A purchasing cooperative for supermarket sushi counters in Japan is calling for tenders for a tabletop rice ball forming machine with wasabi dosing. Staff now shape nigiri by hand and cannot keep up before lunch. They need to tip in cooked, vinegared rice and pick up finished balls ready for topping. Rice stiffens as it cools, so the last of a batch must form as well as the first. Some customers want no wasabi, so a gloved hand must be able to switch it off directly.

The machine stands on a wet counter among salt and vinegar. Shop staff strip and wash it every evening, and bids are compared on price and on ease of cleaning.

The maker assembles and tests in house. It has presses, laser cutting, folding, welding, polishing, turning and milling, and regular suppliers of castings, mouldings, extrusions, gears, rubber, springs, printed prototypes and electronics.

| Need | Target or limit |
|---|---|
| Volume | 1,200 machines a year |
| Price | at most ¥900,000 |
| Output | at least 3,000 balls an hour |
| Ball, to suit existing trays | 20 g, 53 × 26 × 22 mm |
| Rice charge | 5.5 kg |
| Finished balls | at least 6 free to pick; 0.24 kg carried |
| Wasabi | 0.2 to 0.3 g a ball; at least 0.3 litres stored |
| Space | 450 wide, 500 deep, 650 mm high |
| Mass, empty | at most 32 kg, for a two-person lift |
| Supply | 100 V, 200 W |
| Duty | 4 hours a day at full rate, 300 days a year |
| Cleaning | food parts come off without tools |
| Safety | reach distances to ISO 13857; opening a guard stops the drives |
| Food contact | Japanese Food Sanitation Act |

## Design

**One ball a second without crushing the grain**

3,000 balls an hour is one every 1.2 s. I design for 1.0 s: half for feeding and forming, half for moving the ball away.

A plunger press must fill, close, open and eject. At about 0.3 s each, those strokes use the whole 1.2 s. Two pocketed rollers turning towards each other do the same work in one sixth of a turn, with no reversal. Each has six pockets. The facing pocket floors stand 26 mm apart, which sets the ball's width, and the rollers are 53 mm long.

**From loose rice to a firm strip**

Rice falls through two pairs of ribbed rollers, all 44 mm across. The upper pair leaves a gap of 42 mm, the lower pair 17 mm. The upper pair turns at three quarters of the lower pair's speed, so the strip closes up from 42 × 0.75 = 31.5 to 17, gradually and not in one squeeze.

For each ball the lower pair turns 75 degrees and delivers 28.8 mm of strip. The forming rollers' rims move 28.7 mm. Counted motor steps trim the portion.

**Where six balls can wait**

A belt running forward carries the balls end to end. Six pockets of 59 mm in front of the roller cover would make the machine about 600 mm deep, against 500. A belt to the side, at 35 mm pitch, needs 168 mm for the hopper's far half, 84 for half the roller cover and 210 for the balls: 462 mm of width, against 450.

A turntable 256 mm across folds the same queue into a circle. It has twelve pockets, seven of them in the open. A sensor stops it when the leading ball comes round.

Table and balls have an inertia of about 0.004 kg m². A 30 degree step in 0.5 s peaks at 8.4 rad/s², so it needs 0.034 N m plus seal drag. The small stepper, through a 20 to 80 tooth belt drive, gives about 0.9 N m at speed.

**A wall between washing and grease**

Shafts held at both ends would be stiffer, but a front bearing would have to come off every evening. I cantilever all six from two bearings behind a stainless wall, with a lip seal on each. The rollers slide off 10 mm hexagons once four knurled nuts and a plate are removed.

The worst case is a jam at one upper feed roller, where the feed drive's peak of 7 N m becomes 7 × 40/30 = 9.33 N m. At mid-roller that is 9.33 / 0.022 = 424 N, 51 mm ahead of the front bearing. The 12 mm shaft bends at 424 × 51 / 170 = 127 MPa at that bearing. The gear teeth push with 9.33 / (0.020 × cos 20°) = 496 N, which can add to this and bring the key seat to about 150 MPa. With 36 mm between bearings, the front one carries about 1,020 N from the roller and up to 330 N from the teeth, 1,350 N in all, against a static rating near 2.4 kN. At the roller's free end, 77 mm out, the same force gives 424 × 77 / 170 = 192 MPa, and more at the key seat, above the 190 MPa assured for annealed 303. The shafts need stronger bar, or the feed drive a lower torque limit.

**Two motors for six rollers**

A motor for each feed pair would allow free speed ratios. The price aim rules that out: one stepper drives all four feed rollers through gears, and a second drives the forming pair.

Each has a 17 to 72 tooth reduction, which turns 1.9 N m of holding torque into 8 N m. I estimate 2 N m for the lower pair and 1.5 for the upper, or 2 + 1.5 × 30/40 = 3.1 N m at the driven shaft. I count on at least 4 N m at speed from either drive; forming needs an estimated 3. The gears are hardened 42CrMo4 for the daily duty.

**Keeping 5.5 kg moving and warm**

At 0.6 kg per litre, the charge fills 9.2 litres. The trough holds about 2.5. A straight-sided hopper on its 145 × 196 mm mouth would reach about 660 mm high, past the limit. The hopper therefore flares, and a loose liner leads the rice down at about 58 degrees, or 54 at its upper front.

Two stirrers, each with five rows of four arms, work the trough, driven by one 6 N m gearmotor through an idler. If one arm takes the 9 N m peak, its tip sees 212 N. Halfway along, 212 × 17.5 / 122 gives 30 MPa, half of acetal's yield stress of about 60. A 40 W pad warms the plate under the trough.

**Paste that touches only its own parts**

A piston doser would put seals in the paste and add parts to wash. A hose pump keeps its mechanism dry. Three rollers close a 7 × 4 mm silicone hose to 2.4 mm, a squeeze of 20% on its two 1.5 mm walls.

One sixth of a turn displaces about 12.6 × 2π × 19 / 6 = 250 mm³, roughly 0.27 g. A hand lever in front passes a slot sensor and switches dosing off.

**Materials and processes at 1,200 a year**

The frame is folded 3 mm 304 sheet and the side panels are 1.5 mm. Laser and brake need no tooling of their own, which the price favours over castings. Moulds go where shape or washing pays for them: covers, hoppers, rollers and table, with draft and nearly even walls.

The three bearing plates hold about one litre of metal. In steel they would add 5 kg and take the machine to 33 kg. They are milled from 6061, with the bearing seats of each plate cut in one set-up. Wetted turned steel parts are 303, which cuts well but resists salt less than 304. A corrosion test in salt and vinegar must settle whether they need 316L, and the bare aluminium in the washed area, such as the pump saddle and the nozzle holder, anodising.

**Power, wiring and stopping**

Motors, bearings, seals, sensors, touch panel and the 24 V supply are bought. Looms are tied to the side frames, and no wire crosses a moving joint.

The stop button and the switches for front cover and hopper lie in series; each cuts motor power in two ways. A hood above the front cover leaves a 6.8 mm slot, 28 mm ahead of the feed rollers. ISO 13857 asks for 20 mm there.

**Building and stripping**

The gearbox is built on the bench. Each shaft is pressed in against a tube that supports the bearing's inner ring through the empty seal bore; the seal follows. The gearbox then goes onto the wall, and the table drive and the left frame with its stirrer drive onto the base. The right frame, covers and food parts follow.

For washing, the front cover pulls off its magnets. Knurled screws free the hopper, a knob frees the table, and the trough lifts out with its stirrers, whose right journals unscrew by hand.

**Check against the brief**

- Volume: the processes suit 1,200 a year.
- Price: not costed. The shared drives and folded frame serve it.
- Output: 3,600 an hour by timing, between fillings. A 5.5 kg charge makes 275 balls in 275 s, and 3,000 an hour allows 330 s, so opening the lid, filling and restarting may take 55 s; to be tested with rice, lid and shutter.
- Ball: 26 mm width is set by the pockets. Length, height and 20 g are to be tested.
- Rice: about 10 litres to the liner's rim, so 5.5 kg fits at 0.6 kg per litre; density, warmth and whether the last balls form like the first are to be tested.
- Finished balls: met, with seven in the open and drive torque to spare for 0.24 kg.
- Wasabi: storage met, with 0.3 litres under the follower or 0.39 to the brim, and the hand switch is there. Dose to be tested.
- Space: met as drawn, against 450, 500 and 650. 409 wide, 443 deep to the cord gland, 585 high at the hopper, and about 613 at the paste follower's stem with 0.3 litres loaded.
- Mass: met as drawn, 28 kg against 32. The missing guards must keep within this and the space limits.
- Supply: 7.4 A × 24 V = 178 W, or about 198 W from the mains at 90% efficiency; to be tested. At 88% it would be 202 W, so the controller must pause the heater while the stirrers peak.
- Duty: to be tested, above all hose wear.
- Cleaning: met; no food part needs a tool. The lever's slot sensor stands in the washed area and must be changed for a sealed one.
- Safety: opening the front cover or lifting the hopper stops the drives, but reach distances are **missed** in three places. The open hopper leaves the rear stirrer 139 mm under its rim. The gap under the front cover is about 18 mm high, and 28 mm where the balls come out; a finger can reach the forming rollers 25 mm behind the cover's face. I kept these two open for filling and picking. The hose pump's rotor also runs uncovered, behind a 10 mm gap between saddle and hose guide. All three need guards to ISO 13857 before sale: a hopper lid and a cover over the pump's rotor that stop the drives when opened, and a front cover that closes down to the table and keeps fingers out where the pockets pass, with six balls still free to pick. The balls' way out needs a shutter that is closed whenever the rollers turn. The lid may close its switch only when it covers the hopper, whichever way round it is put on, and must open it before a hand fits under its edge. How it does that, the rotor cover's switch and wiring, the hose's way past it and the shutter's drive have still to be worked out. The model doesn't have the hopper lid, rotor cover or shutter yet, and its front cover still leaves the gap open.
- Food contact: to be tested.

One more weak spot: I estimate 5 and 3 N m for the two stirrers in stiff rice. If both peak together, that exceeds the motor's 6 N m rating and uses most of its 9 N m peak. The gearmotor needs a rating of 8 N m, by a higher reduction, or the stirrers fewer arms. The torque must be measured in cooled, stiff rice before release.

design.py (build123d, millimetres) builds the pieces and their assembly, and ends with product, the parts list, where each made piece names the folder of its shop programs. Part 1 of 4:

FILE: design.py
"""Tabletop nigiri rice ball forming robot with a wasabi unit."""
import math
from collections import namedtuple
from functools import cache

from build123d import *


UP, DOWN, FRONT, REAR, RIGHT, LEFT = (0, 0, 1), (0, 0, -1), (0, -1, 0), (0, 1, 0), (1, 0, 0), (-1, 0, 0)
SIDES = (-1, 1)


def tan(degrees):
    return math.tan(math.radians(degrees))


def polar(radius, degrees, centre=(0, 0)):
    return centre[0] + radius * math.cos(math.radians(degrees)), centre[1] + radius * math.sin(math.radians(degrees))


# ---- Outside. The origin lies on the bench under the table's axis.
WALL, DRAFT = 3, 1
HALF, FLOOR, DECK, TOP = 142, 20, 114, 432
NOSE_Y, COLUMN_Y, SEAM_Y, PANEL_END, BACK_Y = -153, 101, 119, 270, 284
BROW, CHIN, THROAT = (-15, 430), (-27, 345), (COLUMN_Y, 234)
CASE_CORNER, CASE_EDGE, CASE_DRAFT = 7, 5, 0.6
DECK_HOLE_R = 128
BAY_HALF, BAY_TOP = 85, 303
WELL_HALF, WELL_FRONT = 126, 20
DISPLAY_Z, DISPLAY_W, DISPLAY_H, DISPLAY_SINK = 381, 104, 68, 4
SCREEN_W, SCREEN_H = 78, 46
DISPLAY_BODY = (92, 56, 30)
BASE_CORNER, BASE_EDGE, BASE_DRAFT = 66, 9, 2.5
COVER_Y, COVER_FACE, COVER_HALF, COVER_LOW, COVER_TOP = COLUMN_Y - 0.1, (43, 39), 84, 137, 298
HOOD_END, HOOD_R = COVER_FACE[1], WALL / 2
SHOULDER = [(38, 120, 0), (40, 15, 31), (99, 15, 22), (108, 37, 4), (125, 37, 8), (139, 58, 12), (140, 120, 0)]
SHOULDER_Z, SHOULDER_SLOPE = 169, 32
# height, half width, front, rear, corner radius
HOPPER_ROWS = [(446, 125, 9, 240, 35), (454, 125.2, 8.8, 240.2, 35), (526, 158, -32, 242, 18), (562, 160, -58, 243, 14), (573, 161, -60, 244, 14), (577, 164, -63, 246, 14), (585, 164.5, -63.5, 246.5, 14)]
HOPPER_LIP, LIP_R = 4, 0.9
COLLAR_HALF, COLLAR_FRONT, COLLAR_REAR, COLLAR_R, COLLAR_LOW, COLLAR_TOP = 130, 4, 269, 40, TOP + 0.3, 452
TABLE_Z, TABLE_R, STATIONS, BALL_R = 120, 128, 12, 94
POCKET_L, POCKET_W, POCKET_DEEP = 59, 30, 8
DISH_R, DISH_Z, KNOB_D = 40, 98, 35
BALL, BALLS = (53, 26, 22), 7

# ---- Frame
THICK, THICK_R, THIN = 3, 4, 1.5
KNEE, THIN_KNEE = THICK + THICK_R, 2 * THIN
BASE_TOP, SKIN_X = FLOOR + THICK, HALF - THIN
BASE_HALF = SKIN_X - KNEE
WALL_Y, WALL_TOP = 131, 296
WALL_BACK = WALL_Y + THICK
FRAME_X, FRAME_FRONT, FRAME_END, FRAME_TOP = 114, 62, 268, 421
FRAME_OUT = FRAME_X + THICK
FRAME_TABS, TAB_L, HATCH_Z = (85, 225), 12, (132, 338)
FEET = [(s * 98, y) for y in (-70, 254) for s in SIDES]
COVER_PINS, COVER_PIN_TOP = [(s * x, y) for x, y in ((80, -112), (123, -60)) for s in SIDES], DECK - WALL
CASE_BOSSES = [(s * 127, z) for z in (150, 215) for s in SIDES]
COVER_MAGNETS, COVER_PEGS, PEG_D = [(-112, 215), (-121, 134), (112, 217), (126.5, 170)], [(-122, 195), (-122, 165)], 4.4
COVER_RESTS, REST_GAP, HOSE_NOTCH_Z = (272, 290), 0.5, 126
GROMMET_D = 20
WALL_GROMMETS, FRAME_GROMMET, PUMP_GROMMET = [(0, 92), (-62, 92), (99, 147)], (200, 122), (219, 260)

# ---- Rollers and their gearbox
SHAFT_D, HEX, HEX_L, KEY, KEY_L, KEY_SEAT = 12, 10, 36, 4, 8, 2.5  # DIN 6885 key
BEARING, IDLER_BEARING = (12, 28, 8, 17.1), (8, 22, 7, 12.5)  # 6001 and 608
SEAT_D, IDLER_SEAT_D = BEARING[1] - 0.01, IDLER_BEARING[1] + 0.03  # M7; a gap for retaining compound
SEAL_W, ROLLER_SEAL, JOINT_SEAL, LEAD_IN = 5, (12, 22), (15, 24), 0.4
PLATE_T, ROLLER_L, END_PLAY, SLEEVE_BORE, SOCKET = 10, 53, 0.5, 12.1, HEX + 0.1
ROLLER_Y = WALL_Y - PLATE_T - END_PLAY - ROLLER_L
FEED_D, FEED_RIBS, FORM_D, POCKETS, POCKET_MOUTH, POCKET_FLARE = 44, 10, 54.8, 6, 24, 31
MODULE, GEAR_W, BACKLASH = 1, 8, 0.1
Z_PINION, Z_WHEEL, Z_FORM, Z_LOWER, Z_IDLER, Z_UPPER = 17, 72, 55, 30, 30, 40
FORM, LOWER = (MODULE * Z_FORM / 2, 176), (30.5, 226)
IDLER_X, UPPER_X = MODULE * Z_IDLER / 2, 43
IDLER = (IDLER_X, LOWER[1] + math.sqrt((MODULE * (Z_LOWER + Z_IDLER) / 2) ** 2 - (LOWER[0] - IDLER_X) ** 2))
UPPER = (UPPER_X, IDLER[1] + math.sqrt((MODULE * (Z_UPPER + Z_IDLER) / 2) ** 2 - (UPPER_X - IDLER_X) ** 2))
SHAFTS = [(s * x, z) for x, z in (FORM, LOWER, UPPER) for s in SIDES]
IDLERS = [(s * IDLER[0], IDLER[1]) for s in SIDES]
STAGE = MODULE * (Z_PINION + Z_WHEEL) / 2
STEPPERS = [(FORM[0] + STAGE, FORM[1]), (-LOWER[0] - STAGE, LOWER[1])]
NEMA23, NEMA17 = (56.4, 47.14, 38.1, 6.35), (42.3, 31, 22, 5)  # square, bolt square, pilot, shaft
STEPPER_L, TABLE_MOTOR_L = 76, 40
FRONT_PLATE_T, REAR_PLATE_T, COLLAR_L, SLEEVE_L, STACK_PLAY = 15, 10, 4, 4, 0.3
BOX_Y = WALL_BACK + FRONT_PLATE_T
GEAR_Y = BOX_Y + COLLAR_L
WHEEL_Y = GEAR_Y + GEAR_W + SLEEVE_L
BOX_END = WHEEL_Y + GEAR_W + SLEEVE_L + STACK_PLAY
MOTOR_Y = BOX_END + REAR_PLATE_T
BOX_LOW, SHROUD_T, SHROUD_HALF, SHROUD_TOP = 128, 1, 86.5, 290
SPACERS, SPIGOT = [(-62, 137), (62, 137), (71, 240), (-12, 286)], (8, 4)
GUIDE_BOLTS = [(-68, FORM[1] + 14), (68, FORM[1]), (-68, 287), (68, 287)]  # the first stands higher, so that no plate goes on inside out
GUIDE_HEX, GUIDE_HEX_L, PLATE_PLAY = 8, 6, 0.2
BOX_SCREWS, BOX_DOWELS = [(s * 69, z) for z in (146, 255) for s in SIDES], [(s * 72, 215) for s in SIDES]
PIN_D, PIN_L, LONG_PIN_L, PIN_SEAT = 4, 18, 24, 3.98
STUD_IN, STUD_RISE = 9, 4.5
PINION_W, PINION_L, PINION_HUB, PINION_SCREW = 10, 20, 14, 15
DISC_R, DISC_RISE, FORK_R = 29, 10.9, 23.5
DISC_FLATS, DISC_SEAT = 8, THIN - 0.2
FORK_EARS, FORK_L = [(11.5, s * 9.7) for s in SIDES], 15

# ---- Lower hopper and stirrers
STIR_MODULE, STIR_W, Z_STIR, Z_STIR_IDLER = 1.5, 10, 28, 60
STIR_STAGE = STIR_MODULE * (Z_STIR + Z_STIR_IDLER) / 2
SLOPE, SPREAD = 29.5, 23 * 360 / (Z_STIR + Z_STIR_IDLER)  # whole pitches, so that both joints park upright
FRONT_STIR = (107, 356)
STIR_IDLER = polar(STIR_STAGE, SLOPE - 90 + SPREAD / 2, FRONT_STIR)
REAR_STIR = polar(STIR_STAGE, SLOPE + 90 - SPREAD / 2, STIR_IDLER)
STIR_MOTOR = polar(STIR_STAGE, -38, STIR_IDLER)
STIRRERS = [FRONT_STIR, REAR_STIR]
SWEEP_R, TROUGH_R, TROUGH_HALF, OUTLET_HALF, OUTLET_Z = 42.5, 48.5, 79, 49, 297
TROUGH_FRONT, TROUGH_REAR, RIM_TOP = 30, REAR_STIR[0] + TROUGH_R + 0.4, FRAME_TOP + WALL
STIR_PLATE_T, BEARING_SEAT = 22, 2 * BEARING[2] + 0.1
STIR_PLATE_X = FRAME_X - STIR_PLATE_T
JOINT_X = FRAME_X - BEARING_SEAT
STIR_GEAR_X = JOINT_X + 2 * BEARING[2] + SLEEVE_L
JOINT_NOSE, JOINT_D, TONGUE, TONGUE_L, TONGUE_FLAT, SLOT_FLARE = 81, 22, 6, 7, 7, 26
CORE_D, CORE_ENDS, CORE_FLATS, STIR_D, STIR_ENDS = 14, (-87.5, 55), (-66, 46), 20, (-71.3, 50)
PRONGS, PRONG_T, PRONG_ROOT, PRONG_TIP = range(-57, 44, 25), 4, 20, 8
STIR_HOLE, BUSH_BORE, BUSH_FLANGE, BUSH_L = 20, CORE_D + 0.1, (26, 3), 5
BUSH_SEAT = STIR_HOLE + 0.08
RING_X, RING, RING_GROOVE = 76.3, (11.5, 1.5), (11.6, 2)  # O-ring: bore, cord; groove: diameter, width
STOPPER_SHANK, STOPPER_PILOT, STOPPER_THREAD, STOPPER_GRIP, STIR_SLEEVE_L = 10, 5, 13, (22, 10), 16.2
GEARMOTOR = (60, 70, 24, 125)  # square, bolt circle, pilot, length
HEATER_T, HEATER_HALF, HEATER_DRIP, WELL_END, WELL_SEAL = 2, STIR_PLATE_X - 2, WALL_Y - 4, 260, 2.4
HOPPER_MAGNET, HOPPER_SCREWS = (88, 254, 419), [(s * 104, 256) for s in SIDES]
LINER_T, LINER_Z, MOUTH_FRONT = 2.5, RIM_TOP + 2.5, TROUGH_FRONT + 1
LINER_ROWS = [(LINER_Z, TROUGH_HALF - 3.8, MOUTH_FRONT + 3.8, TROUGH_REAR - 3.8, 6.2), (526, 135, -27.9, 238.6, 10), (562, 156.6, -53.9, 239.6, 11)]

# ---- Table drive
BRIDGE_TOP, BRIDGE_HALF, BRIDGE_Y = 55, 45, (-32, 102)
HOUSING_D, HOUSING_H, NECK_D, NECK_H, HOUSING_PCD = 52, 21, 30, 8, 40
TABLE_MOTOR_Y, BELT_PITCH, Z_PULLEYS, BELT_W = 74.6, 2, (20, 80), 6  # GT2, 127 teeth
SPINDLE_Z = BRIDGE_TOP + BEARING_SEAT
PULLEY_Z = BASE_TOP + DISC_RISE + THIN
PULLEY_H = SPINDLE_Z - 2 * BEARING[2] - SLEEVE_L - PULLEY_Z - 0.1
HUB_Z, HUB_D, DRIVE_PIN_Z = 88, 10, 91.5
PAN_T, PAN_R, PAN_BEAD = 1.5, TABLE_R + 2.6, 1
PAN_Z, PAN_GUTTER, PAN_DAM, PAN_RIM = BRIDGE_TOP + HOUSING_H, 98, 109, DECK + 0.1

# ---- Wasabi unit
PUMP, PUMP_Y, PUMP_END, PUMP_OUT, PUMP_LOW, PUMP_TOP = (176, 259), 137, 235, 213, 228, 297
PUMP_TAB, PUMP_TAB_W = (163, PUMP_TOP + 7), 13
HEAD_Y, HOSE_Y, HOSE_D, HOSE_BORE, HOSE_R = 115, 125, 7, 4, 19
ROTOR_D, ROTOR_Y, ROTOR_L, ROTOR_GROOVE, ROLLER_CIRCLE, PUMP_ROLLER_D = 37, 134, 22, (3, 15), 14.9, 10.4
PUMP_MOTOR_L, PUMP_PCD = 68, 28
BAR_Z, SADDLE_Z, GUIDE_Z, SADDLE_PINS, SADDLE_FLARE = (211, 224), (232, 262), (272, 290), 25, 25
SADDLE_DROP, SADDLE_GUIDED = SADDLE_Z[0] - BAR_Z[1], 7
SADDLE_BORE = PIN_D + 0.1  # reamed, so that the saddle stands square on its pins
THUMB_L, THUMB_NECK, THUMB_DISC, THUMB_STUD = SADDLE_Z[0] - BAR_Z[0], 12, (27, 4), 8
RESERVOIR, RESERVOIR_D, RESERVOIR_WALL, RESERVOIR_Z = (207, 187), 58, 2, (379, 549)
CRADLE_Z, CRADLE_TAB, CEMENT, HOSE_NIP = (344, 376), 10, 0.1, 5.8
LEVER, LEVER_ARM_X, LEVER_STOP, LEVER_SWING = (68, 175), 101, 13, 17
LEVER_RISE, POST_SEAT = DISC_RISE + (THIN - THICK) / 2, 6
NOZZLE_SEAT, NOZZLE_D, NOZZLE_L, NOZZLE_PORT, BARB_END = polar(BALL_R + 7, 360 / STATIONS), 13, 55, 14, 16
NOZZLE_HEAD, NOZZLE_STEM = 23, 10
HOLDER_X, HOLDER_Y, HOLDER_Z, HOLDER_H = (78, LEVER_ARM_X - THICK), (37.5, 76), 163, 12
NOZZLE_SCREW_GAP, HOSE_CLIP = 3.5, (93.5, 148)
NOZZLE_AT, NOZZLE_TURN, CUP_AT = (150, 36), 10, (190, -75)

# ---- Electrics
SUPPLY_AT, SUPPLY = (-111, 150), (159, 97, 30)
INLET, INLET_BODY, INLET_EARS = (82, 53), (46, 27, 35), 27.5
GLAND, CORD_D = (90, 83), 6
TRAY_TOP, TRAY_X, TRAY_TABS, TRAY_TAB_W = 73.5, (-110, 70), (-90, 30), 16
BOARD_AT, BOARD = (-20, 200, 80), (170, 110, 1.6)
BOARD_HOLES = [(x, s * 50) for x in (-80, 0, 80) for s in SIDES]
Socket = namedtuple("Socket", "series at turn pins")
SOCKETS = {  # JST sockets on the controller board, J1 onward
    "supply": Socket("VH", (61, -48), 0, ["+24V_IN", "GND"]),
    "feed motor": Socket("XH", (-55, 48), 0, ["FEED_A1", "FEED_A2", "FEED_B1", "FEED_B2"]),
    "forming motor": Socket("XH", (35, 48), 0, ["FORM_A1", "FORM_A2", "FORM_B1", "FORM_B2"]),
    "table motor": Socket("XH", (20, -39), 0, ["TABLE_A1", "TABLE_A2", "TABLE_B1", "TABLE_B2"]),
    "pump motor": Socket("XH", (78, 38.5), 90, ["PUMP_A1", "PUMP_A2", "PUMP_B1", "PUMP_B2"]),
    "stirrer motor": Socket("VH", (78, 23.5), 90, ["STIR_M1", None, "STIR_M2"]),
    "heater": Socket("XH", (78, 8.5), 90, ["+24V_HEATER", "HEATER", "NTC", "GND"]),
    "panel": Socket("XH", (78, -6), 90, ["+24V_AUX", "GND", "PANEL_TX", "PANEL_RX"]),
    "level receiver": Socket("XH", (78, -19), 90, ["+24V_AUX", "LEVEL", "GND"]),
    "hopper switch": Socket("XH", (78, -29.5), 90, ["GUARD_LOOP", "INTERLOCK"]),
    "lever sensor": Socket("XH", (78, -40), 90, ["+24V_AUX", "LEVER", "GND"]),
    "table home": Socket("XH", (-45, -43), 0, ["+24V_AUX", "TABLE_HOME", "GND"]),
    "table sensor": Socket("XH", (-76, -32), 90, ["+24V_AUX", "TABLE_FULL", "GND"]),
    "cover switch": Socket("XH", (-76, -20), 90, ["STOP_LOOP", "GUARD_LOOP"]),
    "forming home": Socket("XH", (-76, -8), 90, ["+24V_AUX", "FORM_HOME", "GND"]),
    "stirrer home": Socket("XH", (-76, 9), 90, ["+24V_AUX", "STIR_HOME", "GND"]),
    "level emitter": Socket("XH", (-76, 21), 90, ["+24V_AUX", "GND"]),
    "stop button": Socket("XH", (-76, 31), 90, ["+24V_AUX", "STOP_LOOP"]),
}
EARTH_AT = (98, 175)
BARREL_D, BARREL_L, BARREL_NOSE = 12, 40, 82
TABLE_EYE, COVER_SWITCH, LEVEL_EYE, HOPPER_SWITCH = (-100, 128), (-100, 165), (76, 309), (250, 408)
STOP_BUTTON, STOP_D, STOP_DEEP = (30, 385), 16, 22
TIES = {  # tie bridges in the side frames: side, y, z, upright
    **{f"{hand} {name}": (s, *place) for s, hand in zip(SIDES, ("left", "right")) for name, place in (("brow", (124, 307, False)), ("top", (157, 262, True)), ("low", (192, 165, True)))},
    "left head": (-1, 73, 350, True), "right head": (1, 74, 345, False), "right rear top": (1, 245, 360, True), "right rear low": (1, 245, 240, True),
    "heater": (1, 234, 305, True), "motor": (1, 228, 220, True), "board": (1, 228, 146, True),
}


# ---- Features that many pieces use
def level(z):
    return Plane.XY.offset(z)


def across(y):
    """Sketch plane for (x, z) at y; it looks to the front."""
    return Plane.XZ.offset(-y)


def along(x):
    """Sketch plane for (y, z) at x; it looks to the right."""
    return Plane.YZ.offset(x)


def outline(plane, corners, inset=0):
    """A polygon through corners (u, v) or (u, v, radius)."""
    with BuildSketch(plane) as sketch:
        with BuildLine():
            Polyline(*[c[:2] for c in corners], close=True)
        make_face()
        for c in corners:
            if len(c) > 2 and c[2]:
                fillet(sketch.vertices().sort_by_distance((c[0], c[1], 0))[0], c[2])
        if inset:
            offset(amount=-inset, kind=Kind.INTERSECTION)
    return sketch.sketch


def oblong(u0, u1, v0, v1, r=0):
    return [(u0, v0, r), (u1, v0, r), (u1, v1, r), (u0, v1, r)]


def pad(plane, corners, depth, mode=Mode.ADD, inset=0):
    extrude(outline(plane, corners, inset), depth, dir=plane.z_dir, mode=mode)


def block(x0, x1, y0, y1, z0, z1, mode=Mode.ADD):
    with Locations(((x0 + x1) / 2, (y0 + y1) / 2, (z0 + z1) / 2)):
        Box(abs(x1 - x0), abs(y1 - y0), abs(z1 - z0), mode=mode)


def rounds(plane, centres, d, depth, mode=Mode.ADD, draft=0):
    """Round bosses or holes from the plane; with draft they narrow away from it."""
    with Locations(*[plane.location * Pos(*c) * Rot(180 * (depth < 0), 0, 0) for c in centres]):
        if draft:
            Cone(d / 2, d / 2 - abs(depth) * tan(draft), abs(depth), align=STANDING, mode=mode)
        else:
            Cylinder(d / 2, abs(depth), align=STANDING, mode=mode)


def lead_in(plane, centres, d, inward=1):
    """Chamfers the mouths of bores."""
    rounds(plane, centres, d + 2 * LEAD_IN, inward * LEAD_IN, Mode.SUBTRACT, draft=45)


def turned(corners, mode=Mode.ADD):
    """A profile of (radius, z) revolved about Z."""
    revolve(outline(Plane.XZ, corners), Axis.Z, mode=mode)


def tapered(plane, sections, mode=Mode.ADD):
    """A ruled loft through (distance from the plane, corners)."""
    loft([outline(plane.offset(h), corners) for h, corners in sections], ruled=True, mode=mode)


def trim(point, outward):
    split(bisect_by=Plane(point, z_dir=outward), keep=Keep.BOTTOM)


def edges_on(part, point, normal):
    plane = Plane(point, z_dir=normal)
    return [e for e in part.edges() if all(abs(plane.to_local_coords(e @ t).Z) < 1e-3 for t in (0, 0.5, 1))]


STANDING, CUT, KEEP = (Align.CENTER, Align.CENTER, Align.MIN), Mode.SUBTRACT, Mode.INTERSECT


def flange(a, b, out, up, flat, t=THICK, r=THICK_R, angle=90):
    """Folds a flange from the edge a-b on a sheet's inner face: a bend of inner radius r, then a flat."""
    a, b = Vector(a), Vector(b)
    inner, outer = [[polar(radius, angle * k / 2 - 90, (0, r)) for k in range(3)] for radius in (r, r + t)]
    with BuildSketch(Plane(a, x_dir=out, z_dir=Vector(out).cross(Vector(up)))) as section:
        with BuildLine():
            ThreePointArc(*inner)
            Polyline(inner[2], polar(flat, angle, inner[2]), polar(flat, angle, outer[2]), outer[2])
            ThreePointArc(*outer)
            Line(outer[0], inner[0])
        make_face()
    extrude(section.sketch, (b - a).length, dir=b - a)


def seat(point, out):
    """The place of a part whose Z axis points along out."""
    return Plane(point, z_dir=out).location


def on_y(centre, y, turn=0):
    return Plane((centre[0], y, centre[1]), x_dir=RIGHT, z_dir=REAR).location * Rot(0, 0, turn)


def on_front(centre, y, turn=0):
    return across(y).location * Pos(*centre) * Rot(0, 0, turn)


def on_left(centre, x, turn=0):
    return Plane((-x, *centre), x_dir=UP, z_dir=LEFT).location * Rot(0, 0, turn)


def spot(place, *point):
    return tuple((place * Pos(*point)).position)


def way(place, *direction):
    return tuple((place * Pos(*direction)).position - place.position)


def square(centre, side):
    return [(centre[0] + i * side / 2, centre[1] + j * side / 2) for i in SIDES for j in SIDES]


def trough_z(y):
    """Height of the lower hopper's sloping underside."""
    touch = polar(TROUGH_R, SLOPE - 90, FRONT_STIR)
    return touch[1] + (y - touch[0]) * tan(SLOPE)


# ---- Places that several pieces share
FACE_LEAN = math.degrees(math.atan2(BROW[0] - CHIN[0], BROW[1] - CHIN[1]))
FACE = Plane((0, CHIN[0] + (DISPLAY_Z - CHIN[1]) * tan(FACE_LEAN), DISPLAY_Z), x_dir=RIGHT, z_dir=(0, -1, tan(FACE_LEAN)))
STOP_AT = seat(((SEAM_Y - STOP_BUTTON[0]) * tan(CASE_DRAFT) - HALF, *STOP_BUTTON), (-1, -tan(CASE_DRAFT), 0))
HEATER = Plane((0, 195, trough_z(195)), x_dir=RIGHT, z_dir=(0, tan(SLOPE), -1)).offset(HEATER_T)
WELL_FLOOR = Plane((0, WALL_Y, trough_z(WALL_Y)), x_dir=RIGHT, z_dir=(0, -tan(SLOPE), 1))
FORKS = {
    "table": Pos(0, 0, BASE_TOP) * Rot(0, 0, 90) * Pos(FORK_R, 0),
    "forming": on_y(SHAFTS[0], MOTOR_Y, 180) * Pos(FORK_R, 0),
    "stirrer": on_left(FRONT_STIR, FRAME_OUT, 180) * Pos(FORK_R, 0),
    "lever": along(LEVER_ARM_X).location * Pos(LEVER[0] + 17, LEVER[1] + 4),
}
LEVER_POSTS = [LEVER, (LEVER[0] - LEVER_STOP, LEVER[1])]
NOZZLE = Pos(*NOZZLE_AT, NOZZLE_D / 2) * Rot(0, 0, NOZZLE_TURN) * Plane(origin=(0, 0, 0), x_dir=UP, z_dir=RIGHT).location * Rot(0, 0, 35)

# ---- Screws: size, the way the heads look, where they bear, the pieces they pass, grip, the piece they go into, its thread's length
Screws = namedtuple("Screws", "size out points through grip into thread blind", defaults=(None, 0, False))
Tap = namedtuple("Tap", "point out d length blind pitch")
SIZES = {"M3x6": (3, 6), "M4x8": (4, 8), "M4x16": (4, 16), "3.5x16": (3.5, 16)}
PITCH, CLEAR = {3: 0.5, 4: 0.7, 6: 1, 8: 1.25, 12: 1, 16: 1}, {3: 3.4, 3.5: 4.5, 4: 4.5}
SCREWS = {
    "wall": Screws("M4x8", UP, [(x, 116, BASE_TOP + THICK) for x in (-110, -40, 40, 110)], ["Roller wall"], THICK, "Base plate", THICK),
    "cover pins": Screws("M4x8", DOWN, [(*p, FLOOR) for p in COVER_PINS], ["Base plate"], THICK),
    "spacers front": Screws("M4x16", FRONT, [(x, WALL_BACK + 5, z) for x, z in SPACERS], ["Front bearing plate"], 10),
    "spacers rear": Screws("M4x16", REAR, [(x, MOTOR_Y, z) for x, z in SPACERS], ["Rear bearing plate"], 10),
    "steppers": Screws("M4x16", REAR, [(x, MOTOR_Y + 5, z) for m in STEPPERS for x, z in square(m, NEMA23[1])], [], 5, "Rear bearing plate", REAR_PLATE_T),
    "forming disc": Screws("M4x8", REAR, [(SHAFTS[0][0], MOTOR_Y + DISC_RISE + 2 * THIN, SHAFTS[0][1])], [], 2 * THIN),
    "gearbox": Screws("M4x16", FRONT, [(x, WALL_Y, z) for x, z in BOX_SCREWS], ["Roller wall"], THICK, "Front bearing plate", FRONT_PLATE_T),
    "shroud": Screws("M4x8", DOWN, [(s * 35, BOX_Y - FRONT_PLATE_T / 2, BOX_LOW - SHROUD_T) for s in SIDES], ["Gear shroud"], SHROUD_T, "Front bearing plate", 9, True),
    "gearmotor": Screws("M4x16", LEFT, [(-STIR_PLATE_X - 8, *polar(GEARMOTOR[1] / 2, a, STIR_MOTOR)) for a in range(45, 360, 90)], ["Stirrer plate"], 8),
    "stirrer plate": Screws("M4x16", LEFT, [(-FRAME_OUT, *p) for p in ((128, 385), (245, 405), (245, 352))], ["Left frame"], THICK, "Stirrer plate", 15, True),
    "stirrer gears": Screws("M4x8", LEFT, [(-STIR_GEAR_X - STIR_W - THIN * (1 + (p in STIRRERS)), *p) for p in (*STIRRERS, STIR_MOTOR)], [], THIN),
    "bridge": Screws("M4x8", UP, [(s * 57, y, BASE_TOP + THICK) for s in SIDES for y in (-20, 90)], ["Table bridge"], THICK, "Base plate", THICK),
    "housing": Screws("M4x16", UP, [(*polar(HOUSING_PCD / 2, a), BRIDGE_TOP + 13) for a in (0, 120, 240)], [], 13, "Table bridge", THICK),
    "table disc": Screws("M4x8", DOWN, [(0, 0, PULLEY_Z - 2 * THIN)], [], 2 * THIN),
    "table motor": Screws("M3x6", DOWN, [(*p, BRIDGE_TOP - THICK) for p in square((0, TABLE_MOTOR_Y), NEMA17[1])], [], THICK),
    "supply": Screws("M3x6", DOWN, [(SUPPLY_AT[0] + x, SUPPLY_AT[1] + SUPPLY[1] / 2, FLOOR) for x in (24, 102)], ["Base plate"], THICK),
    "inlet": Screws("M3x6", REAR, [(INLET[0] + s * INLET_EARS, FRAME_END + 3, INLET[1]) for s in SIDES], [], 3, "Base plate", THICK),
    "earth": Screws("M4x8", UP, [(*EARTH_AT, BASE_TOP + 1.6)], [], 1.6, "Base plate", THICK),
    "tray": Screws("M3x6", REAR, [(x, FRAME_END + THIN, 63) for x in TRAY_TABS], ["Electrical tray"], THIN, "Base plate", THICK),
    "board": Screws("M3x6", UP, [(BOARD_AT[0] + x, BOARD_AT[1] + y, BOARD_AT[2] + BOARD[2]) for x, y in BOARD_HOLES], [], BOARD[2]),
    "panel clamp": Screws("M3x6", tuple(-FACE.z_dir), [spot(FACE.location, s * 30, 0, -DISPLAY_BODY[2] - THIN) for s in SIDES], [], THIN),
    "case": Screws("3.5x16", REAR, [(x, WALL_BACK + THICK, z) for x, z in CASE_BOSSES], ["Left frame", "Right frame", "Roller wall"], 2 * THICK),
    "nozzle bracket": Screws("M4x8", FRONT, [(85.5, WALL_Y - THICK, z) for z in (169, 187)], ["Nozzle bracket"], THICK, "Roller wall", THICK),
    "nozzle holder": Screws("M4x8", RIGHT, [(LEVER_ARM_X, y, HOLDER_Z) for y in (62, 71)], ["Nozzle bracket"], THICK, "Nozzle holder", 6.5, True),
    "hopper magnet": Screws("3.5x16", DOWN, [HOPPER_MAGNET], [], 3),
    "pump head": Screws("M4x16", REAR, [(PUMP[0] + s * x, PUMP_Y + THIN, z) for x, z in ((26.5, 284), (14, sum(BAR_Z) / 2)) for s in SIDES], ["Pump chassis"], THIN),
    "pump motor": Screws("M3x6", FRONT, [(x, PUMP_Y, z) for x, z in [polar(PUMP_PCD / 2, a, PUMP) for a in range(45, 360, 90)]], ["Pump chassis"], THIN),
    "pump chassis": Screws("M4x8", RIGHT, [(HALF + THIN, *p) for p in (PUMP_TAB, (224, 287), (224, 240))], ["Pump chassis"], THIN),
    "pump cover": Screws("M4x8", DOWN, [(156, y, PUMP_LOW) for y in (160, 215)], ["Pump cover"], THIN),
    "cradle": Screws("M4x8", RIGHT, [(HALF + THIN, RESERVOIR[1] + s * 19, z + k * CRADLE_TAB) for k, z in zip(SIDES, CRADLE_Z) for s in SIDES], ["Cradle"], THIN),
}
for name, piece, thread in (("table", "Base plate", THICK), ("forming", "Rear bearing plate", REAR_PLATE_T), ("stirrer", "Left frame", THICK), ("lever", "Nozzle bracket", THICK)):
    SCREWS[name + " sensor"] = Screws("M3x6", way(FORKS[name], *UP), [spot(FORKS[name], *p, 3) for p in FORK_EARS], [], 3, piece, thread)
for s, hand in zip(SIDES, ("Left", "Right")):
    frame, panel = hand + " frame", hand + " panel"
    SCREWS[frame + " foot"] = Screws("M4x8", DOWN, [(s * 127, y, FLOOR) for y in (155, 240)], ["Base plate"], THICK, frame, THICK)
    SCREWS[frame + " front"] = Screws("M4x8", FRONT, [(s * 127, WALL_Y, z) for z in (60, 185, 280)], ["Roller wall"], THICK, frame, THICK)
    SCREWS[hand + " heater"] = Screws("M4x8", REAR, [(s * 101, FRAME_END + HEATER_T, 412)], ["Heater plate"], HEATER_T, frame, THICK)
    SCREWS[panel + " front"] = Screws("M4x8", (s, 0, 0), [(s * HALF, 145, z) for z in (36, 153)], [panel], THIN, "Roller wall", THICK)
    SCREWS[panel + " foot"] = Screws("M4x8", (s, 0, 0), [(s * HALF, 244, 45)], [panel], THIN, "Base plate", THICK)
    SCREWS[hand + " rear"] = Screws("M4x8", REAR, [(s * 101, FRAME_END + THIN + WALL, z) for z in (115, 360)], ["Rear cover", panel], THIN + WALL, frame, THICK)
CLINCH_NUTS = [p[1:] for key in ("pump chassis", "cradle") for p in SCREWS[key].points]


def tap(point, out, d, length, blind=False):
    return Tap(tuple(point), out, d, length, blind, PITCH[d])


# ---- Tapped holes, in each piece's coordinates
INDEX_END = MOTOR_Y + DISC_RISE - BOX_Y
JOINT_END = STIR_GEAR_X + STIR_W - JOINT_X
SPINDLE_END = PULLEY_Z - SPINDLE_Z
TAPS = {
    "Base plate": [tap((*p, FLOOR), DOWN, 6, THICK) for p in FEET],
    "Roller wall": [tap((x, WALL_Y, z), FRONT, BARREL_D, THICK) for x, z in (TABLE_EYE, COVER_SWITCH)],
    "Left frame": [tap((-FRAME_OUT, *LEVEL_EYE), LEFT, BARREL_D, THICK)],
    "Right frame": [tap((FRAME_OUT, *p), RIGHT, BARREL_D, THICK) for p in (LEVEL_EYE, HOPPER_SWITCH)],
    "Front bearing plate": [tap((x, BOX_Y, z), REAR, 6, FRONT_PLATE_T) for x, z in GUIDE_BOLTS],
    "Gearbox spacer": [tap((0, 0, -SPIGOT[1] + 0.5), DOWN, 4, 11, True), tap((0, 0, BOX_END - BOX_Y + SPIGOT[1] - 0.5), UP, 4, 11, True)],
    "Index shaft": [tap((0, 0, INDEX_END + DISC_SEAT), UP, 4, 8, True)],
    "Stirrer joint": [tap((0, 0, JOINT_END + DISC_SEAT), UP, 4, 8, True)],
    "Table shaft": [tap((0, 0, SPINDLE_END - DISC_SEAT), DOWN, 4, 8, True)],
    "Stirrer core": [tap((CORE_ENDS[1] - STOPPER_PILOT - 1, 0, 0), RIGHT, 8, STOPPER_THREAD + 1, True)],
    "Cover pin": [tap((0, 0, 0), DOWN, 4, 8, True)],
    "Nozzle holder": [tap((NOZZLE_SEAT[0], HOLDER_Y[0], HOLDER_Z), FRONT, 4, 9)],
    "Motor pinion": [tap((PINION_HUB / 2, 0, PINION_SCREW), RIGHT, 4, 5)],
    "Pump rotor": [tap((-8, 0, sum(ROTOR_GROOVE) / 2), LEFT, 4, 5)],
    "Hose guide": [tap((p[0] - PUMP[0], p[2] - PUMP[1], 0), DOWN, 4, 16, True) for p in SCREWS["pump head"].points[:2]],
    "Pump bar": [tap((p[0] - PUMP[0], p[2] - PUMP[1], 0), DOWN, 4, 16, True) for p in SCREWS["pump head"].points[2:]] + [tap((0, BAR_Z[1] - PUMP[1], PUMP_Y - HOSE_Y), REAR, 6, BAR_Z[1] - BAR_Z[0])],
}
for row in SCREWS.values():
    if row.into:
        TAPS.setdefault(row.into, []).extend(tap(Vector(p) - Vector(row.out) * row.grip, row.out, SIZES[row.size][0], row.thread, row.blind) for p in row.points)


def screw_holes(piece):
    """Clearance holes and tapped holes of a piece."""
    for row in SCREWS.values():
        if piece in row.through:
            with Locations(*[seat(p, -Vector(row.out)) for p in row.points]):
                Cylinder(CLEAR[SIZES[row.size][0]] / 2, row.grip, align=STANDING, mode=CUT)
    for hole in TAPS.get(piece, []):
        mouth = Plane(hole.point, z_dir=hole.out)
        rounds(mouth, [(0, 0)], hole.d, -hole.length, CUT)
        if hole.blind:
            rounds(mouth, [(0, 0)], hole.d - hole.pitch, -hole.length - 3 * hole.pitch, CUT)


# ---- Covers
@cache
def case_body(inset):
    """Head, column and cheeks as one solid; with an inset, the room inside."""
    past = SEAM_Y + 30
    profile = [(past, 0), (past, TOP + 0.45), (*BROW, CASE_CORNER), (*CHIN, CASE_CORNER), (*THROAT, 2), (COLUMN_Y, DECK, 2), (0.3, DECK - 1.5, CASE_CORNER), (0.3, 0)]
    with BuildPart() as body:
        pad(along(-HALF - 5), profile, 2 * HALF + 10, inset=inset)
        for side in (1, -1):
            flank = (side * (HALF - inset), SEAM_Y, 0), (side, -tan(CASE_DRAFT), 0)
            trim(*flank)
            fillet([e for e in edges_on(body, *flank) if e.center().Y < past - 10 and e.center().Z > 10], CASE_EDGE - inset)
        w, h = DISPLAY_W / 2 + 1 + inset, DISPLAY_H / 2 + 1 + inset
        tapered(FACE.offset(-inset), [(-DISPLAY_SINK, oblong(-w, w, -h, h, 2 + inset)), (1, oblong(-w - 8, w + 3, -h - 3, h + 3, 3 + inset))], CUT)
        if not inset:
            trim((0, SEAM_Y, 0), (0, 1, 0))
            trim((0, SEAM_Y, FLOOR), (0, -tan(DRAFT), -1))
    return body.part


@cache
def case_envelope():
    """The case's outside with the openings that look to the front."""
    with BuildPart() as case:
        add(case_body(0))
        back = across(SEAM_Y + 1)

        def bay(g):
            return [(-BAY_HALF - g, DECK - 8 - g), (BAY_HALF + g, DECK - 8 - g), (BAY_HALF + g, 156 - g), (116 + g, 156 - g), (116 + g, 200 + g), (BAY_HALF + g, 200 + g), (BAY_HALF + g, BAY_TOP + g, HOOD_R + g), (-BAY_HALF - g, BAY_TOP + g, HOOD_R + g)]

        tapered(across(COLUMN_Y + 8), [(0, bay(0)), (140, bay(1.5))], CUT)
        rounds(level(0), [(0, 0)], 2 * DECK_HOLE_R, DECK + 6, CUT)
        tapered(back, [(0, oblong(-50, 50, 0, DECK + 6)), (20, oblong(-51, 51, 0, DECK + 7))], CUT)
        block(-BASE_HALF - 1, BASE_HALF + 1, -1, 6, 0, BASE_TOP + 1, CUT)
        w, h = DISPLAY_BODY[0] / 2 + 0.3, DISPLAY_BODY[1] / 2 + 0.6
        pad(across(0), oblong(-w, w, DISPLAY_Z - h - 0.8, DISPLAY_Z + h - 0.8, 1), 40, CUT)
        tapered(FACE, [(-1.2, oblong(-100, -80, -28, -19, 2)), (0.1, oblong(-121, -76, -32, 35, 4))], CUT)  # thumb recess
        inside = across(COLUMN_Y + WALL + 1)
        rounds(inside, [TABLE_EYE, COVER_SWITCH], BARREL_D + 1, 5, CUT)
        rounds(inside, COVER_PEGS, PEG_D + 0.4, 5, CUT)
        rounds(across(COLUMN_Y), COVER_PEGS, 8, -2, CUT, draft=45)
        rounds(across(COLUMN_Y), COVER_MAGNETS, 10.1, -3, CUT)
    return case.part


def front_case_moulding():
    with BuildPart() as room:
        add(case_body(WALL))
        rounds(across(COLUMN_Y + 2), COVER_MAGNETS, 14.5, -3, CUT, draft=5)
        # A hood round the top of the bay reaches back to the front cover and keeps fingers from the feed rollers
        tapered(across(HOOD_END), [(h, oblong(-BAY_HALF - g, BAY_HALF + g, THROAT[1], BAY_TOP + g, HOOD_R + g)) for h, g in ((0, WALL), (HOOD_END, WALL + HOOD_END * tan(DRAFT)))], CUT)
        fillet(room.edges(Select.NEW), HOOD_R)
    with BuildPart() as case:
        add(case_envelope())
        add(room.part, mode=CUT)
        pad(level(TOP - 12), [(-WELL_HALF, SEAM_Y + 1), (1.5 - WELL_HALF, WELL_FRONT, 28), (WELL_HALF - 1.5, WELL_FRONT, 28), (WELL_HALF, SEAM_Y + 1)], 15, CUT)
        rounds(across(COLUMN_Y + WALL), CASE_BOSSES, 8.2, COLUMN_Y + WALL - WALL_Y, draft=0.6)
        rounds(across(WALL_Y), CASE_BOSSES, 2.8, WALL_Y - COLUMN_Y - WALL - 1, CUT, draft=0.5)
    return case.part


def make_front_case():
    with BuildPart() as case:
        add(front_case_moulding())
        rounds(Plane(STOP_AT).offset(1), [(0, 0)], STOP_D + 0.2, -WALL - 2, CUT)  # for the stop button
    return case.part


@cache
def base_body(inset):
    lean = (DECK - FLOOR) * tan(BASE_DRAFT)

    def plan(shrink):
        w, front = HALF - shrink, NOSE_Y + shrink
        return [(-w, front, BASE_CORNER - shrink), (w, front, BASE_CORNER - shrink), (w, 20), (-w, 20)]

    with BuildPart() as body:
        extrude(outline(level(FLOOR), plan(inset)), DECK - FLOOR - inset, taper=BASE_DRAFT)
        fillet([e for e in body.edges().group_by(Axis.Z)[-1] if e.center().Y < 10], BASE_EDGE - inset)
        for side in (1, -1):  # finger recesses
            x0, x1, y = side * (HALF - 7 - inset), side * (HALF + 9), -13 - inset
            tapered(level(68 - inset), [(0, oblong(x0, x1, y, 30)), (55, oblong(x0 - side * lean, x1, y - 2, 30))], CUT)
        if not inset:
            trim((0, -0.2, FLOOR), (0, 1, tan(0.6)))
    return body.part


def make_base_cover():
    with BuildPart() as cover:
        add(base_body(0))
        add(base_body(WALL), mode=CUT)
        rounds(level(DECK - 5), [(0, 0)], 2 * DECK_HOLE_R, 6, CUT)
        rounds(level(COVER_PIN_TOP), COVER_PINS, 13.6, -12, draft=DRAFT)  # sockets
        rounds(level(COVER_PIN_TOP - 12), COVER_PINS, 9.2, 12, CUT, draft=DRAFT)
    return cover.part


@cache
def cover_body(inset):
    """Roller housing and wasabi outlet housing as one solid."""
    low, high = DECK - 14, COVER_TOP + 12
    roof = Vector(0, -tan(SHOULDER_SLOPE), 1).normalized()
    with BuildPart() as shoulder:
        pad(level(low), SHOULDER, 200, inset=inset)
        top = Vector(0, 0, SHOULDER_Z) - roof * inset, roof
        trim(*top)
        fillet([e for e in edges_on(shoulder, *top) if e.center().Y < 110], 6 - inset)
    with BuildPart() as body:
        pad(level(low), [(-COVER_HALF - 0.3, 120), (-COVER_HALF + 1.3, 20), (COVER_HALF - 1.3, 20), (COVER_HALF + 0.3, 120)], high - low, inset=inset)
        face = (0, COVER_FACE[0] + inset, COVER_LOW), (0, COVER_LOW - COVER_TOP, COVER_FACE[1] - COVER_FACE[0])
        trim(*face)
        fillet([e for e in edges_on(body, *face) if abs(e.center().X) > 50], 9 - inset)
        add(shoulder.part)
        if not inset:
            trim((0, COVER_Y, 0), (0, 1, 0))
            trim((0, COVER_Y, COVER_TOP), (0, -tan(DRAFT), 1))
            trim((0, COVER_Y, DECK + 2), (0, -tan(0.6), -1))
    return body.part


@cache
def cover_envelope():
    """The cover's outside with the openings that look to the front."""
    back = across(COVER_Y)
    with BuildPart() as cover:
        add(cover_body(0))
        pad(back, [(-132, 124, 4), (-110, 124, 4), (-110, 152, 4), (2 - COVER_HALF, 152, 4), (2 - COVER_HALF, 228, 4), (-132, 228, 4)], WALL)  # left flange
        rounds(back, [*COVER_MAGNETS[:2], COVER_SWITCH], 15, 5, draft=3)

        def skirt(g):
            return [(-100, 90), (125 + g, 90), (125 + g, 123 + g), (116 + g, COVER_LOW + g), (-100, COVER_LOW + g)]

        tapered(back, [(-1, skirt(0)), (100, skirt(1.8))], CUT)
        tapered(across(42), [(0, [(60, 110), (118, 110), (100, 148, 12), (72, 148, 10)]), (35, [(59, 110), (119, 110), (100.5, 149, 12), (71.5, 149, 10)])], CUT)  # the balls' way out
        x = LEVER_ARM_X + DISC_RISE + THIN / 2
        tapered(across(70), [(0, oblong(x - 3.5, x + 3.5, 141, 206)), (45, oblong(x - 4.3, x + 4.3, 140, 207))], CUT)  # lever slot
    return cover.part


def make_front_cover():
    back = across(COVER_Y)
    with BuildPart() as boss:
        rounds(back.offset(70), COVER_MAGNETS[2:], 14, -70, draft=0.6)
        add(cover_body(1), mode=KEEP)
    with BuildPart() as hollow:
        rounds(back, COVER_MAGNETS[2:], 9, 70, draft=0.6)
    with BuildPart() as cover:
        add(cover_envelope())
        add(cover_body(WALL), mode=CUT)
        add(boss.part - hollow.part)
        rounds(back, [*COVER_MAGNETS, COVER_SWITCH], 10.1, 3, CUT)
        # Pointed pegs find their holes, two tongues meet the roller wall if its top is pushed, and the wasabi hose leaves by the notch
        rounds(back, COVER_PEGS, PEG_D, -3)
        rounds(back.offset(-3), COVER_PEGS, PEG_D, -3.5, draft=25)
        for s in SIDES:
            tapered(back, [(h, oblong(s * (COVER_HALF - 2.8 + g), s * (COVER_HALF - 0.2 - g), COVER_RESTS[0] + 4 * g, COVER_RESTS[1] - 4 * g)) for h, g in ((0, 0), (COVER_Y - WALL_Y + REST_GAP, 0.3))])
        tapered(back, [(h, oblong(HALF - 10, HALF, HOSE_NOTCH_Z - g, HOSE_NOTCH_Z + g)) for h, g in ((0, HOSE_D / 2 + 0.8), (HOSE_D + 1, HOSE_D / 2 + 0.5))], CUT)
    return cover.part


@cache
def rear_body(inset):
    cups = [(p[0], p[2]) for hand in ("Left", "Right") for p in SCREWS[hand + " rear"].points]
    with BuildPart() as body:
        extrude(outline(across(PANEL_END), oblong(inset - HALF, HALF - inset, FLOOR + inset, TOP - inset, 7 - inset)), BACK_Y - PANEL_END - inset, dir=REAR, taper=1.5)
        fillet(body.edges().group_by(Axis.Y)[-1], 4.5 - inset)
        w, low, high = 36 + inset, INLET[1] - 20 - inset, GLAND[1] + 11 + inset  # a well round the switch and the gland
        tapered(across(BACK_Y + 1), [(deep, oblong(INLET[0] - w - g, INLET[0] + w + g, low - g, high + g, 4 + inset)) for deep, g in ((0, 1), (BACK_Y - PANEL_END + 2, 0))], CUT)
        if inset:
            rounds(across(BACK_Y), cups, 17, BACK_Y - FRAME_END - THIN, CUT, draft=2)
        else:
            rounds(across(BACK_Y), cups, 17, BACK_Y - FRAME_END - THIN, draft=2)
            rounds(across(BACK_Y), cups, 12, BACK_Y - FRAME_END - THIN - WALL, CUT, draft=2)
    return body.part


def make_rear_cover():
    with BuildPart() as cover:
        add(rear_body(0))
        add(rear_body(WALL), mode=CUT)
        with BuildSketch(across(BACK_Y)):
            with Locations((-30, 48), (0, 112), (0, 300)):
                with GridLocations(10, 1, 13, 1):
                    SlotOverall(36, 4, rotation=90)
        extrude(amount=WALL, mode=CUT)
        screw_holes("Rear cover")
    return cover.part


# ---- Hoppers
def hopper_body(inset, rows=HOPPER_ROWS):
    slopes = [[abs(b[i] - a[i]) / (b[0] - a[0]) for i in (1, 2, 3)] for a, b in zip(rows, rows[1:])]
    sections = []
    for k, (z, half, front, rear, r) in enumerate(rows):
        side, fore, aft = [inset * math.hypot(1, min(0.8, max(s[i] for s in slopes[max(k - 1, 0):k + 1]))) for i in range(3)]
        sections.append((z, oblong(side - half, half - side, front + fore, rear - aft, r - inset)))
    with BuildPart() as body:
        tapered(Plane.XY, sections)
    return body.part


def make_hopper():
    z, half, front, rear, r = HOPPER_ROWS[-1]
    foot, root, lug = HOPPER_MAGNET[2] + SCREWS["hopper magnet"].grip, HOPPER_ROWS[0][3] - 10, COLLAR_TOP + WALL
    with BuildPart() as hopper:
        pad(level(z - WALL), oblong(-half - HOPPER_LIP, half + HOPPER_LIP, front - HOPPER_LIP, rear + HOPPER_LIP, r + 2), WALL)
        fillet(hopper.edges().filter_by(Axis.Z, reverse=True), LIP_R)
        add(hopper_body(0))
        # Its rear flange is screwed down to the side panels, and carries the interlock's magnet on a finger
        pad(level(COLLAR_TOP), [(-113, root), (113, root), (113, COLLAR_REAR - 4, 9), (-113, COLLAR_REAR - 4, 9)], WALL)
        for x in (-80, 0, 80):
            tapered(across(root), [(0, oblong(x - 1.2, x + 1.2, lug - 1, lug + 28)), (root + 6 - COLLAR_REAR, oblong(x - 0.8, x + 0.8, lug - 1, lug + 1))])
        rounds(level(COLLAR_TOP), [HOPPER_MAGNET[:2]], 8.2, foot - COLLAR_TOP, draft=0.6)
        rounds(level(foot), [HOPPER_MAGNET[:2]], 2.8, COLLAR_TOP - foot, CUT, draft=0.5)
        rounds(level(COLLAR_TOP), HOPPER_SCREWS, 5, WALL, CUT)
        add(hopper_body(WALL), mode=CUT)
    return hopper.part


def make_hopper_liner():
    # It stands in the collar and leads the rice down to the stirrers at 58 degrees
    with BuildPart() as liner:
        add(hopper_body(0, LINER_ROWS))
        add(hopper_body(LINER_T, LINER_ROWS), mode=CUT)
    return liner.part


def collar_ring(inset, rear=COLLAR_REAR):
    return oblong(inset - COLLAR_HALF, COLLAR_HALF - inset, COLLAR_FRONT + inset, rear - inset, COLLAR_R - inset)


def trough_mouth(inset):
    return oblong(inset - TROUGH_HALF, TROUGH_HALF - inset, MOUTH_FRONT + inset, TROUGH_REAR - inset, 10 - inset)


@cache
def collar_throat():
    # The seats of the hopper and of its liner
    z, rear = HOPPER_ROWS[0][0], HOPPER_ROWS[0][3] + 5
    with BuildPart() as throat:
        tapered(Plane.XY, [(z, collar_ring(4.8, rear)), (COLLAR_TOP, collar_ring(4.5, rear))])
        tapered(Plane.XY, [(LINER_Z, trough_mouth(3.4)), (z, collar_ring(8, rear))])
        tapered(Plane.XY, [(RIM_TOP - 5, trough_mouth(6.4)), (LINER_Z, trough_mouth(6.2))])
    return throat.part

def make_collar():
    z, rear = HOPPER_ROWS[0][0], HOPPER_ROWS[0][3] + 5
    with BuildPart() as collar:
        tapered(Plane.XY, [(COLLAR_LOW, collar_ring(0)), (z, collar_ring(0.3)), (z + 0.8, collar_ring(1.1)), (COLLAR_TOP - 1, collar_ring(1.3)), (COLLAR_TOP, collar_ring(2.3))])
        tapered(Plane.XY, [(TOP, collar_ring(2.8)), (z - 2, collar_ring(3.2)), (COLLAR_TOP - WALL, collar_ring(3.8))], CUT)
        tapered(Plane.XY, [(RIM_TOP - 5, trough_mouth(3.9)), (RIM_TOP, trough_mouth(3.3))])
        tapered(Plane.XY, [(RIM_TOP, trough_mouth(1.2)), (z - 2.5, collar_ring(5.5, rear + 1.5))])
        tapered(Plane.XY, [(z - 2.5, collar_ring(2.6, rear + 0.8)), (COLLAR_TOP - 1.5, collar_ring(2.4, rear + 0.8))])
        add(collar_throat(), mode=CUT)
        # Two feet stand on the case and two bosses on the side panels; the hopper's finger passes the hole
        for s in SIDES:
            tapered(Plane.XY, [(h, oblong(s * 65 - g, s * 65 + g, COLLAR_FRONT + 6 - g, WELL_FRONT - 3 + g)) for h, g in ((BROW[1] + 0.5, 0.9), (z - 5.5, 1.1))])
        rounds(level(COLLAR_TOP - WALL), HOPPER_SCREWS, 10, TOP + WALL - COLLAR_TOP, draft=0.6)
        rounds(level(TOP), HOPPER_SCREWS, 5.8, COLLAR_TOP - TOP, CUT, draft=0.6)
        rounds(level(COLLAR_TOP), [HOPPER_MAGNET[:2]], 12, -WALL, CUT)
    return collar.part


@cache
def trough_body(inset):
    # The lower hopper is clear, and the level beam shines through its closed walls
    front, rear = ROLLER_Y - END_PLAY - WALL, WALL_Y - PLATE_T + WALL
    lean = (front - TROUGH_FRONT) / (RIM_TOP - OUTLET_Z)
    profile = [(front + 10 * lean, OUTLET_Z - 10), (rear - 0.3, OUTLET_Z - 10), (rear + 0.4, trough_z(rear + 0.4), 2), (TROUGH_REAR - 0.9, trough_z(TROUGH_REAR - 0.9), TROUGH_R), (TROUGH_REAR + 0.2, RIM_TOP + 10), (TROUGH_FRONT - 10 * lean, RIM_TOP + 10)]
    with BuildPart() as body:
        pad(along(-TROUGH_HALF - 5), profile, 2 * TROUGH_HALF + 10, inset=inset)
        for s in SIDES:
            flank = (s * (TROUGH_HALF - inset), 0, RIM_TOP), (s, 0, -tan(DRAFT))
            trim(*flank)
            fillet([e for e in edges_on(body, *flank) if OUTLET_Z - 6 < e.center().Z < RIM_TOP + 6], 7 - inset)
        for s in SIDES:
            trim((s * (OUTLET_HALF - inset * math.sqrt(2)), 0, OUTLET_Z), (s, 0, -1))
        trim((0, 0, RIM_TOP), UP)
        trim((0, 0, OUTLET_Z), DOWN)
    return body.part


def lower_hopper_moulding():
    with BuildPart() as trough:
        half = [(TROUGH_HALF + 5, TROUGH_FRONT - 5, 8), (TROUGH_HALF + 5, 68, 3), (FRAME_OUT, 68, 4), (FRAME_OUT, TROUGH_REAR + 4, 4)]
        pad(level(FRAME_TOP), half + [(-x, y, r) for x, y, r in half[::-1]], WALL)
        add(trough_body(0))
        add(trough_body(WALL), mode=CUT)
        for x in [(a + b) / 2 for a, b in zip(PRONGS, PRONGS[1:])]:  # comb fins between the front stirrer's prongs
            foot, tip = trough_z(126) + 1.5, trough_z(150) + 12
            with BuildPart(mode=Mode.PRIVATE) as fin:
                tapered(Plane.XY, [(foot, oblong(x - 1.5, x + 1.5, 126, 150)), (tip, oblong(x - 1.1, x + 1.1, 129, 135))])
                trim((0, 126, foot), (0, tan(SLOPE), -1))
            add(fin.part)
        for s in SIDES:
            for y in FRAME_TABS:
                block(s * (FRAME_X - 0.6), s * (FRAME_OUT + 0.6), y - TAB_L / 2 - 0.4, y + TAB_L / 2 + 0.4, FRAME_TOP, RIM_TOP, CUT)
    return trough.part


def make_lower_hopper():
    with BuildPart() as trough:
        add(lower_hopper_moulding())
        rounds(along(-TROUGH_HALF - 1), STIRRERS, STIR_HOLE, 2 * TROUGH_HALF + 2, CUT)
    return trough.part


TONGUE_OUTLINE = [(s * u, s * v) for s in SIDES for u, v in ((TONGUE / 2, -TONGUE_FLAT / 2), (TONGUE / 2, TONGUE_FLAT / 2), (0, CORE_D / 2 + 0.5))]


def make_stirrer_core():
    # Its axis is X. The tongue stands upright, and its pointed edges turn it into the joint's slot
    start, end = CORE_ENDS
    with BuildPart() as core:
        rounds(along(start), [(0, 0)], CORE_D, end - start)
        chamfer(core.edges().filter_by(GeomType.CIRCLE), 0.5)
        with BuildSketch(along(start)):
            Circle(CORE_D)
            add(outline(Plane.XY, TONGUE_OUTLINE), mode=CUT)
        extrude(amount=TONGUE_L, mode=CUT)
        with BuildSketch(along(-RING_X)):
            Circle(CORE_D)
            Circle(RING_GROOVE[0] / 2, mode=CUT)
        extrude(amount=RING_GROOVE[1] / 2, both=True, mode=CUT)
        for s in SIDES:  # these flats key the moulding
            block(*CORE_FLATS, s * (CORE_D / 2 - 1), s * CORE_D, -CORE_D, CORE_D, CUT)
        rounds(along(end), [(0, 0)], STOPPER_SHANK, -STOPPER_PILOT - 1, CUT)
        screw_holes("Stirrer core")
    return core.part


def make_stirrer():
    arm = [(PRONG_ROOT / 2, -PRONG_ROOT / 2, 3), (SWEEP_R, -PRONG_TIP / 2, 3.5), (SWEEP_R, PRONG_TIP / 2, 3.5)]
    with BuildPart() as star:
        pad(along(-PRONG_T), [(u * c - v * s, u * s + v * c, r) for c, s in ((1, 0), (0, 1), (-1, 0), (0, -1)) for u, v, r in arm], 2 * PRONG_T)
        for s in SIDES:
            for k in SIDES:
                trim((s * PRONG_T / 2, 0, 0), (s, 0, k * tan(0.6)))
    with BuildPart() as body:
        rounds(along(STIR_ENDS[0]), [(0, 0)], STIR_D, STIR_ENDS[1] - STIR_ENDS[0])
        with Locations(*[(x, 0, 0) for x in PRONGS]):
            add(star.part)
        rounds(along(CORE_ENDS[1]), [(0, 0)], CORE_D - 3, CORE_ENDS[0] - CORE_ENDS[1], CUT)
        add(make_stirrer_core(), mode=CUT)
    return body.part


# ---- Rollers
def roller_bore():
    r, floor = SLEEVE_BORE / 2, HEX_L - 1
    with BuildSketch() as socket:
        RegularPolygon(SOCKET / 2, 6, major_radius=False, rotation=30)
    extrude(socket.sketch, HEX_L, mode=CUT)
    turned([(0, floor), (r - 1.5, floor), (r, floor + 0.9), (r, ROLLER_L - 0.6), (r + 0.6, ROLLER_L), (0, ROLLER_L)], CUT)


def roller_hollows(corners):
    """Cores a roller out from both ends, between its hub and the outline, down to a web in the middle."""
    deep = ROLLER_L / 2 - 1.25
    with BuildPart() as hollow:
        extrude(corners, deep, taper=0.6)
        rounds(level(deep), [(0, 0)], 17.4, -deep, CUT, draft=0.6)
        mirror(about=level(ROLLER_L / 2))
    add(hollow.part, mode=CUT)


def make_feed_roller():
    middle, drum = level(ROLLER_L / 2), FEED_D / 2 - 2
    with BuildSketch() as hollow:
        Circle(drum - 2.5)
    with BuildPart() as roller:
        with BuildSketch(middle):
            Circle(drum)
            with PolarLocations(0, FEED_RIBS):
                Polygon((drum - 1, -1.6), (FEED_D / 2, -0.8), (FEED_D / 2, 0.8), (drum - 1, 1.6), align=None)
        extrude(amount=ROLLER_L / 2, taper=0.55)
        mirror(about=middle)
        roller_hollows(hollow.sketch)
        roller_bore()
    return roller.part


@cache
def forming_drum():
    """Two facing pockets close to a six-sided section with the width and area of a ball as it lies on the table; their ends are notched."""
    floor, middle, mouth = FORM[0] - BALL[1] / 2, ROLLER_L / 2, FORM[0] + 1
    lip = math.sqrt(FORM_D ** 2 - POCKET_MOUTH ** 2) / 2
    low, high = [POCKET_MOUTH / 2 + (r - lip) * tan(POCKET_FLARE) for r in (floor, mouth)]
    with BuildPart() as pocket:
        tapered(Plane.YZ, [(floor, oblong(-low, low, middle - 23, middle + 23, 3)), (mouth, oblong(-high, high, middle - 25, middle + 25, 3))])
        pad(level(-1), [(mouth - 5.5, -5.5, 2), (mouth, -8.9), (mouth, 8.9), (mouth - 5.5, 5.5, 2)], ROLLER_L + 2)
    with BuildPart() as drum:
        rounds(Plane.XY, [(0, 0)], FORM_D, ROLLER_L)
        with PolarLocations(0, POCKETS):
            add(pocket.part, mode=CUT)
    return drum.part


def make_forming_roller():
    with BuildSketch() as hollow:
        RegularPolygon(FORM[0] - BALL[1] / 2 - 2.3, POCKETS, major_radius=False, rotation=30)
        fillet(hollow.vertices(), 1)
    with BuildPart() as roller:
        add(forming_drum())
        roller_hollows(hollow.sketch)
        roller_bore()
    return roller.part


ROLLER_PLATE = [(-77, WALL_TOP, 4), (-77, 165, 8), (-56, 165, 12), (-38, 149, 20), (38, 149, 20), (56, 165, 12), (77, 165, 8), (77, WALL_TOP, 4)]
GUIDE_FAN, GUIDE_GROOVE = [(-4, 160), (4, 160), (4, 178, 6), (12, 196, 4), (-12, 196, 4), (-4, 178, 6)], oblong(-4, 4, 140, 169, 3.5)
FAN_DEEP, GROOVE_DEEP = 1.5, 5


def bolt_slots(y, width):
    """They point at the nip, so that a warm plate grows freely and stays centred on it."""
    with BuildSketch(across(y)) as slots:
        for x, z in GUIDE_BOLTS:
            with Locations((x, z)):
                SlotCenterToCenter(3, width, rotation=math.degrees(math.atan2(z - FORM[1], x)))
    return slots.sketch


def roller_plate(y, sign, slot, holes):
    """Its face lies at y, and its thickness runs to the front (sign 1) or the rear."""
    with BuildPart() as plate:
        pad(across(y), ROLLER_PLATE, sign * PLATE_T)
        pad(across(y), GUIDE_FAN, sign * FAN_DEEP, CUT)
        pad(across(y), GUIDE_GROOVE, sign * GROOVE_DEEP, CUT)
        extrude(bolt_slots(y, slot), sign * PLATE_T, dir=FRONT, mode=CUT)
        for centres, d in holes:
            rounds(across(y), centres, d, sign * PLATE_T, CUT)
    return plate.part


FRONT_PLATE_HOLES, REAR_PLATE_HOLES = (6.4, []), (10.4, [(SHAFTS, 14), (BOX_SCREWS[2:], 10)])


def make_front_roller_plate():
    return roller_plate(ROLLER_Y - END_PLAY, 1, *FRONT_PLATE_HOLES)


def make_rear_roller_plate():
    return roller_plate(WALL_Y - PLATE_T, -1, *REAR_PLATE_HOLES)
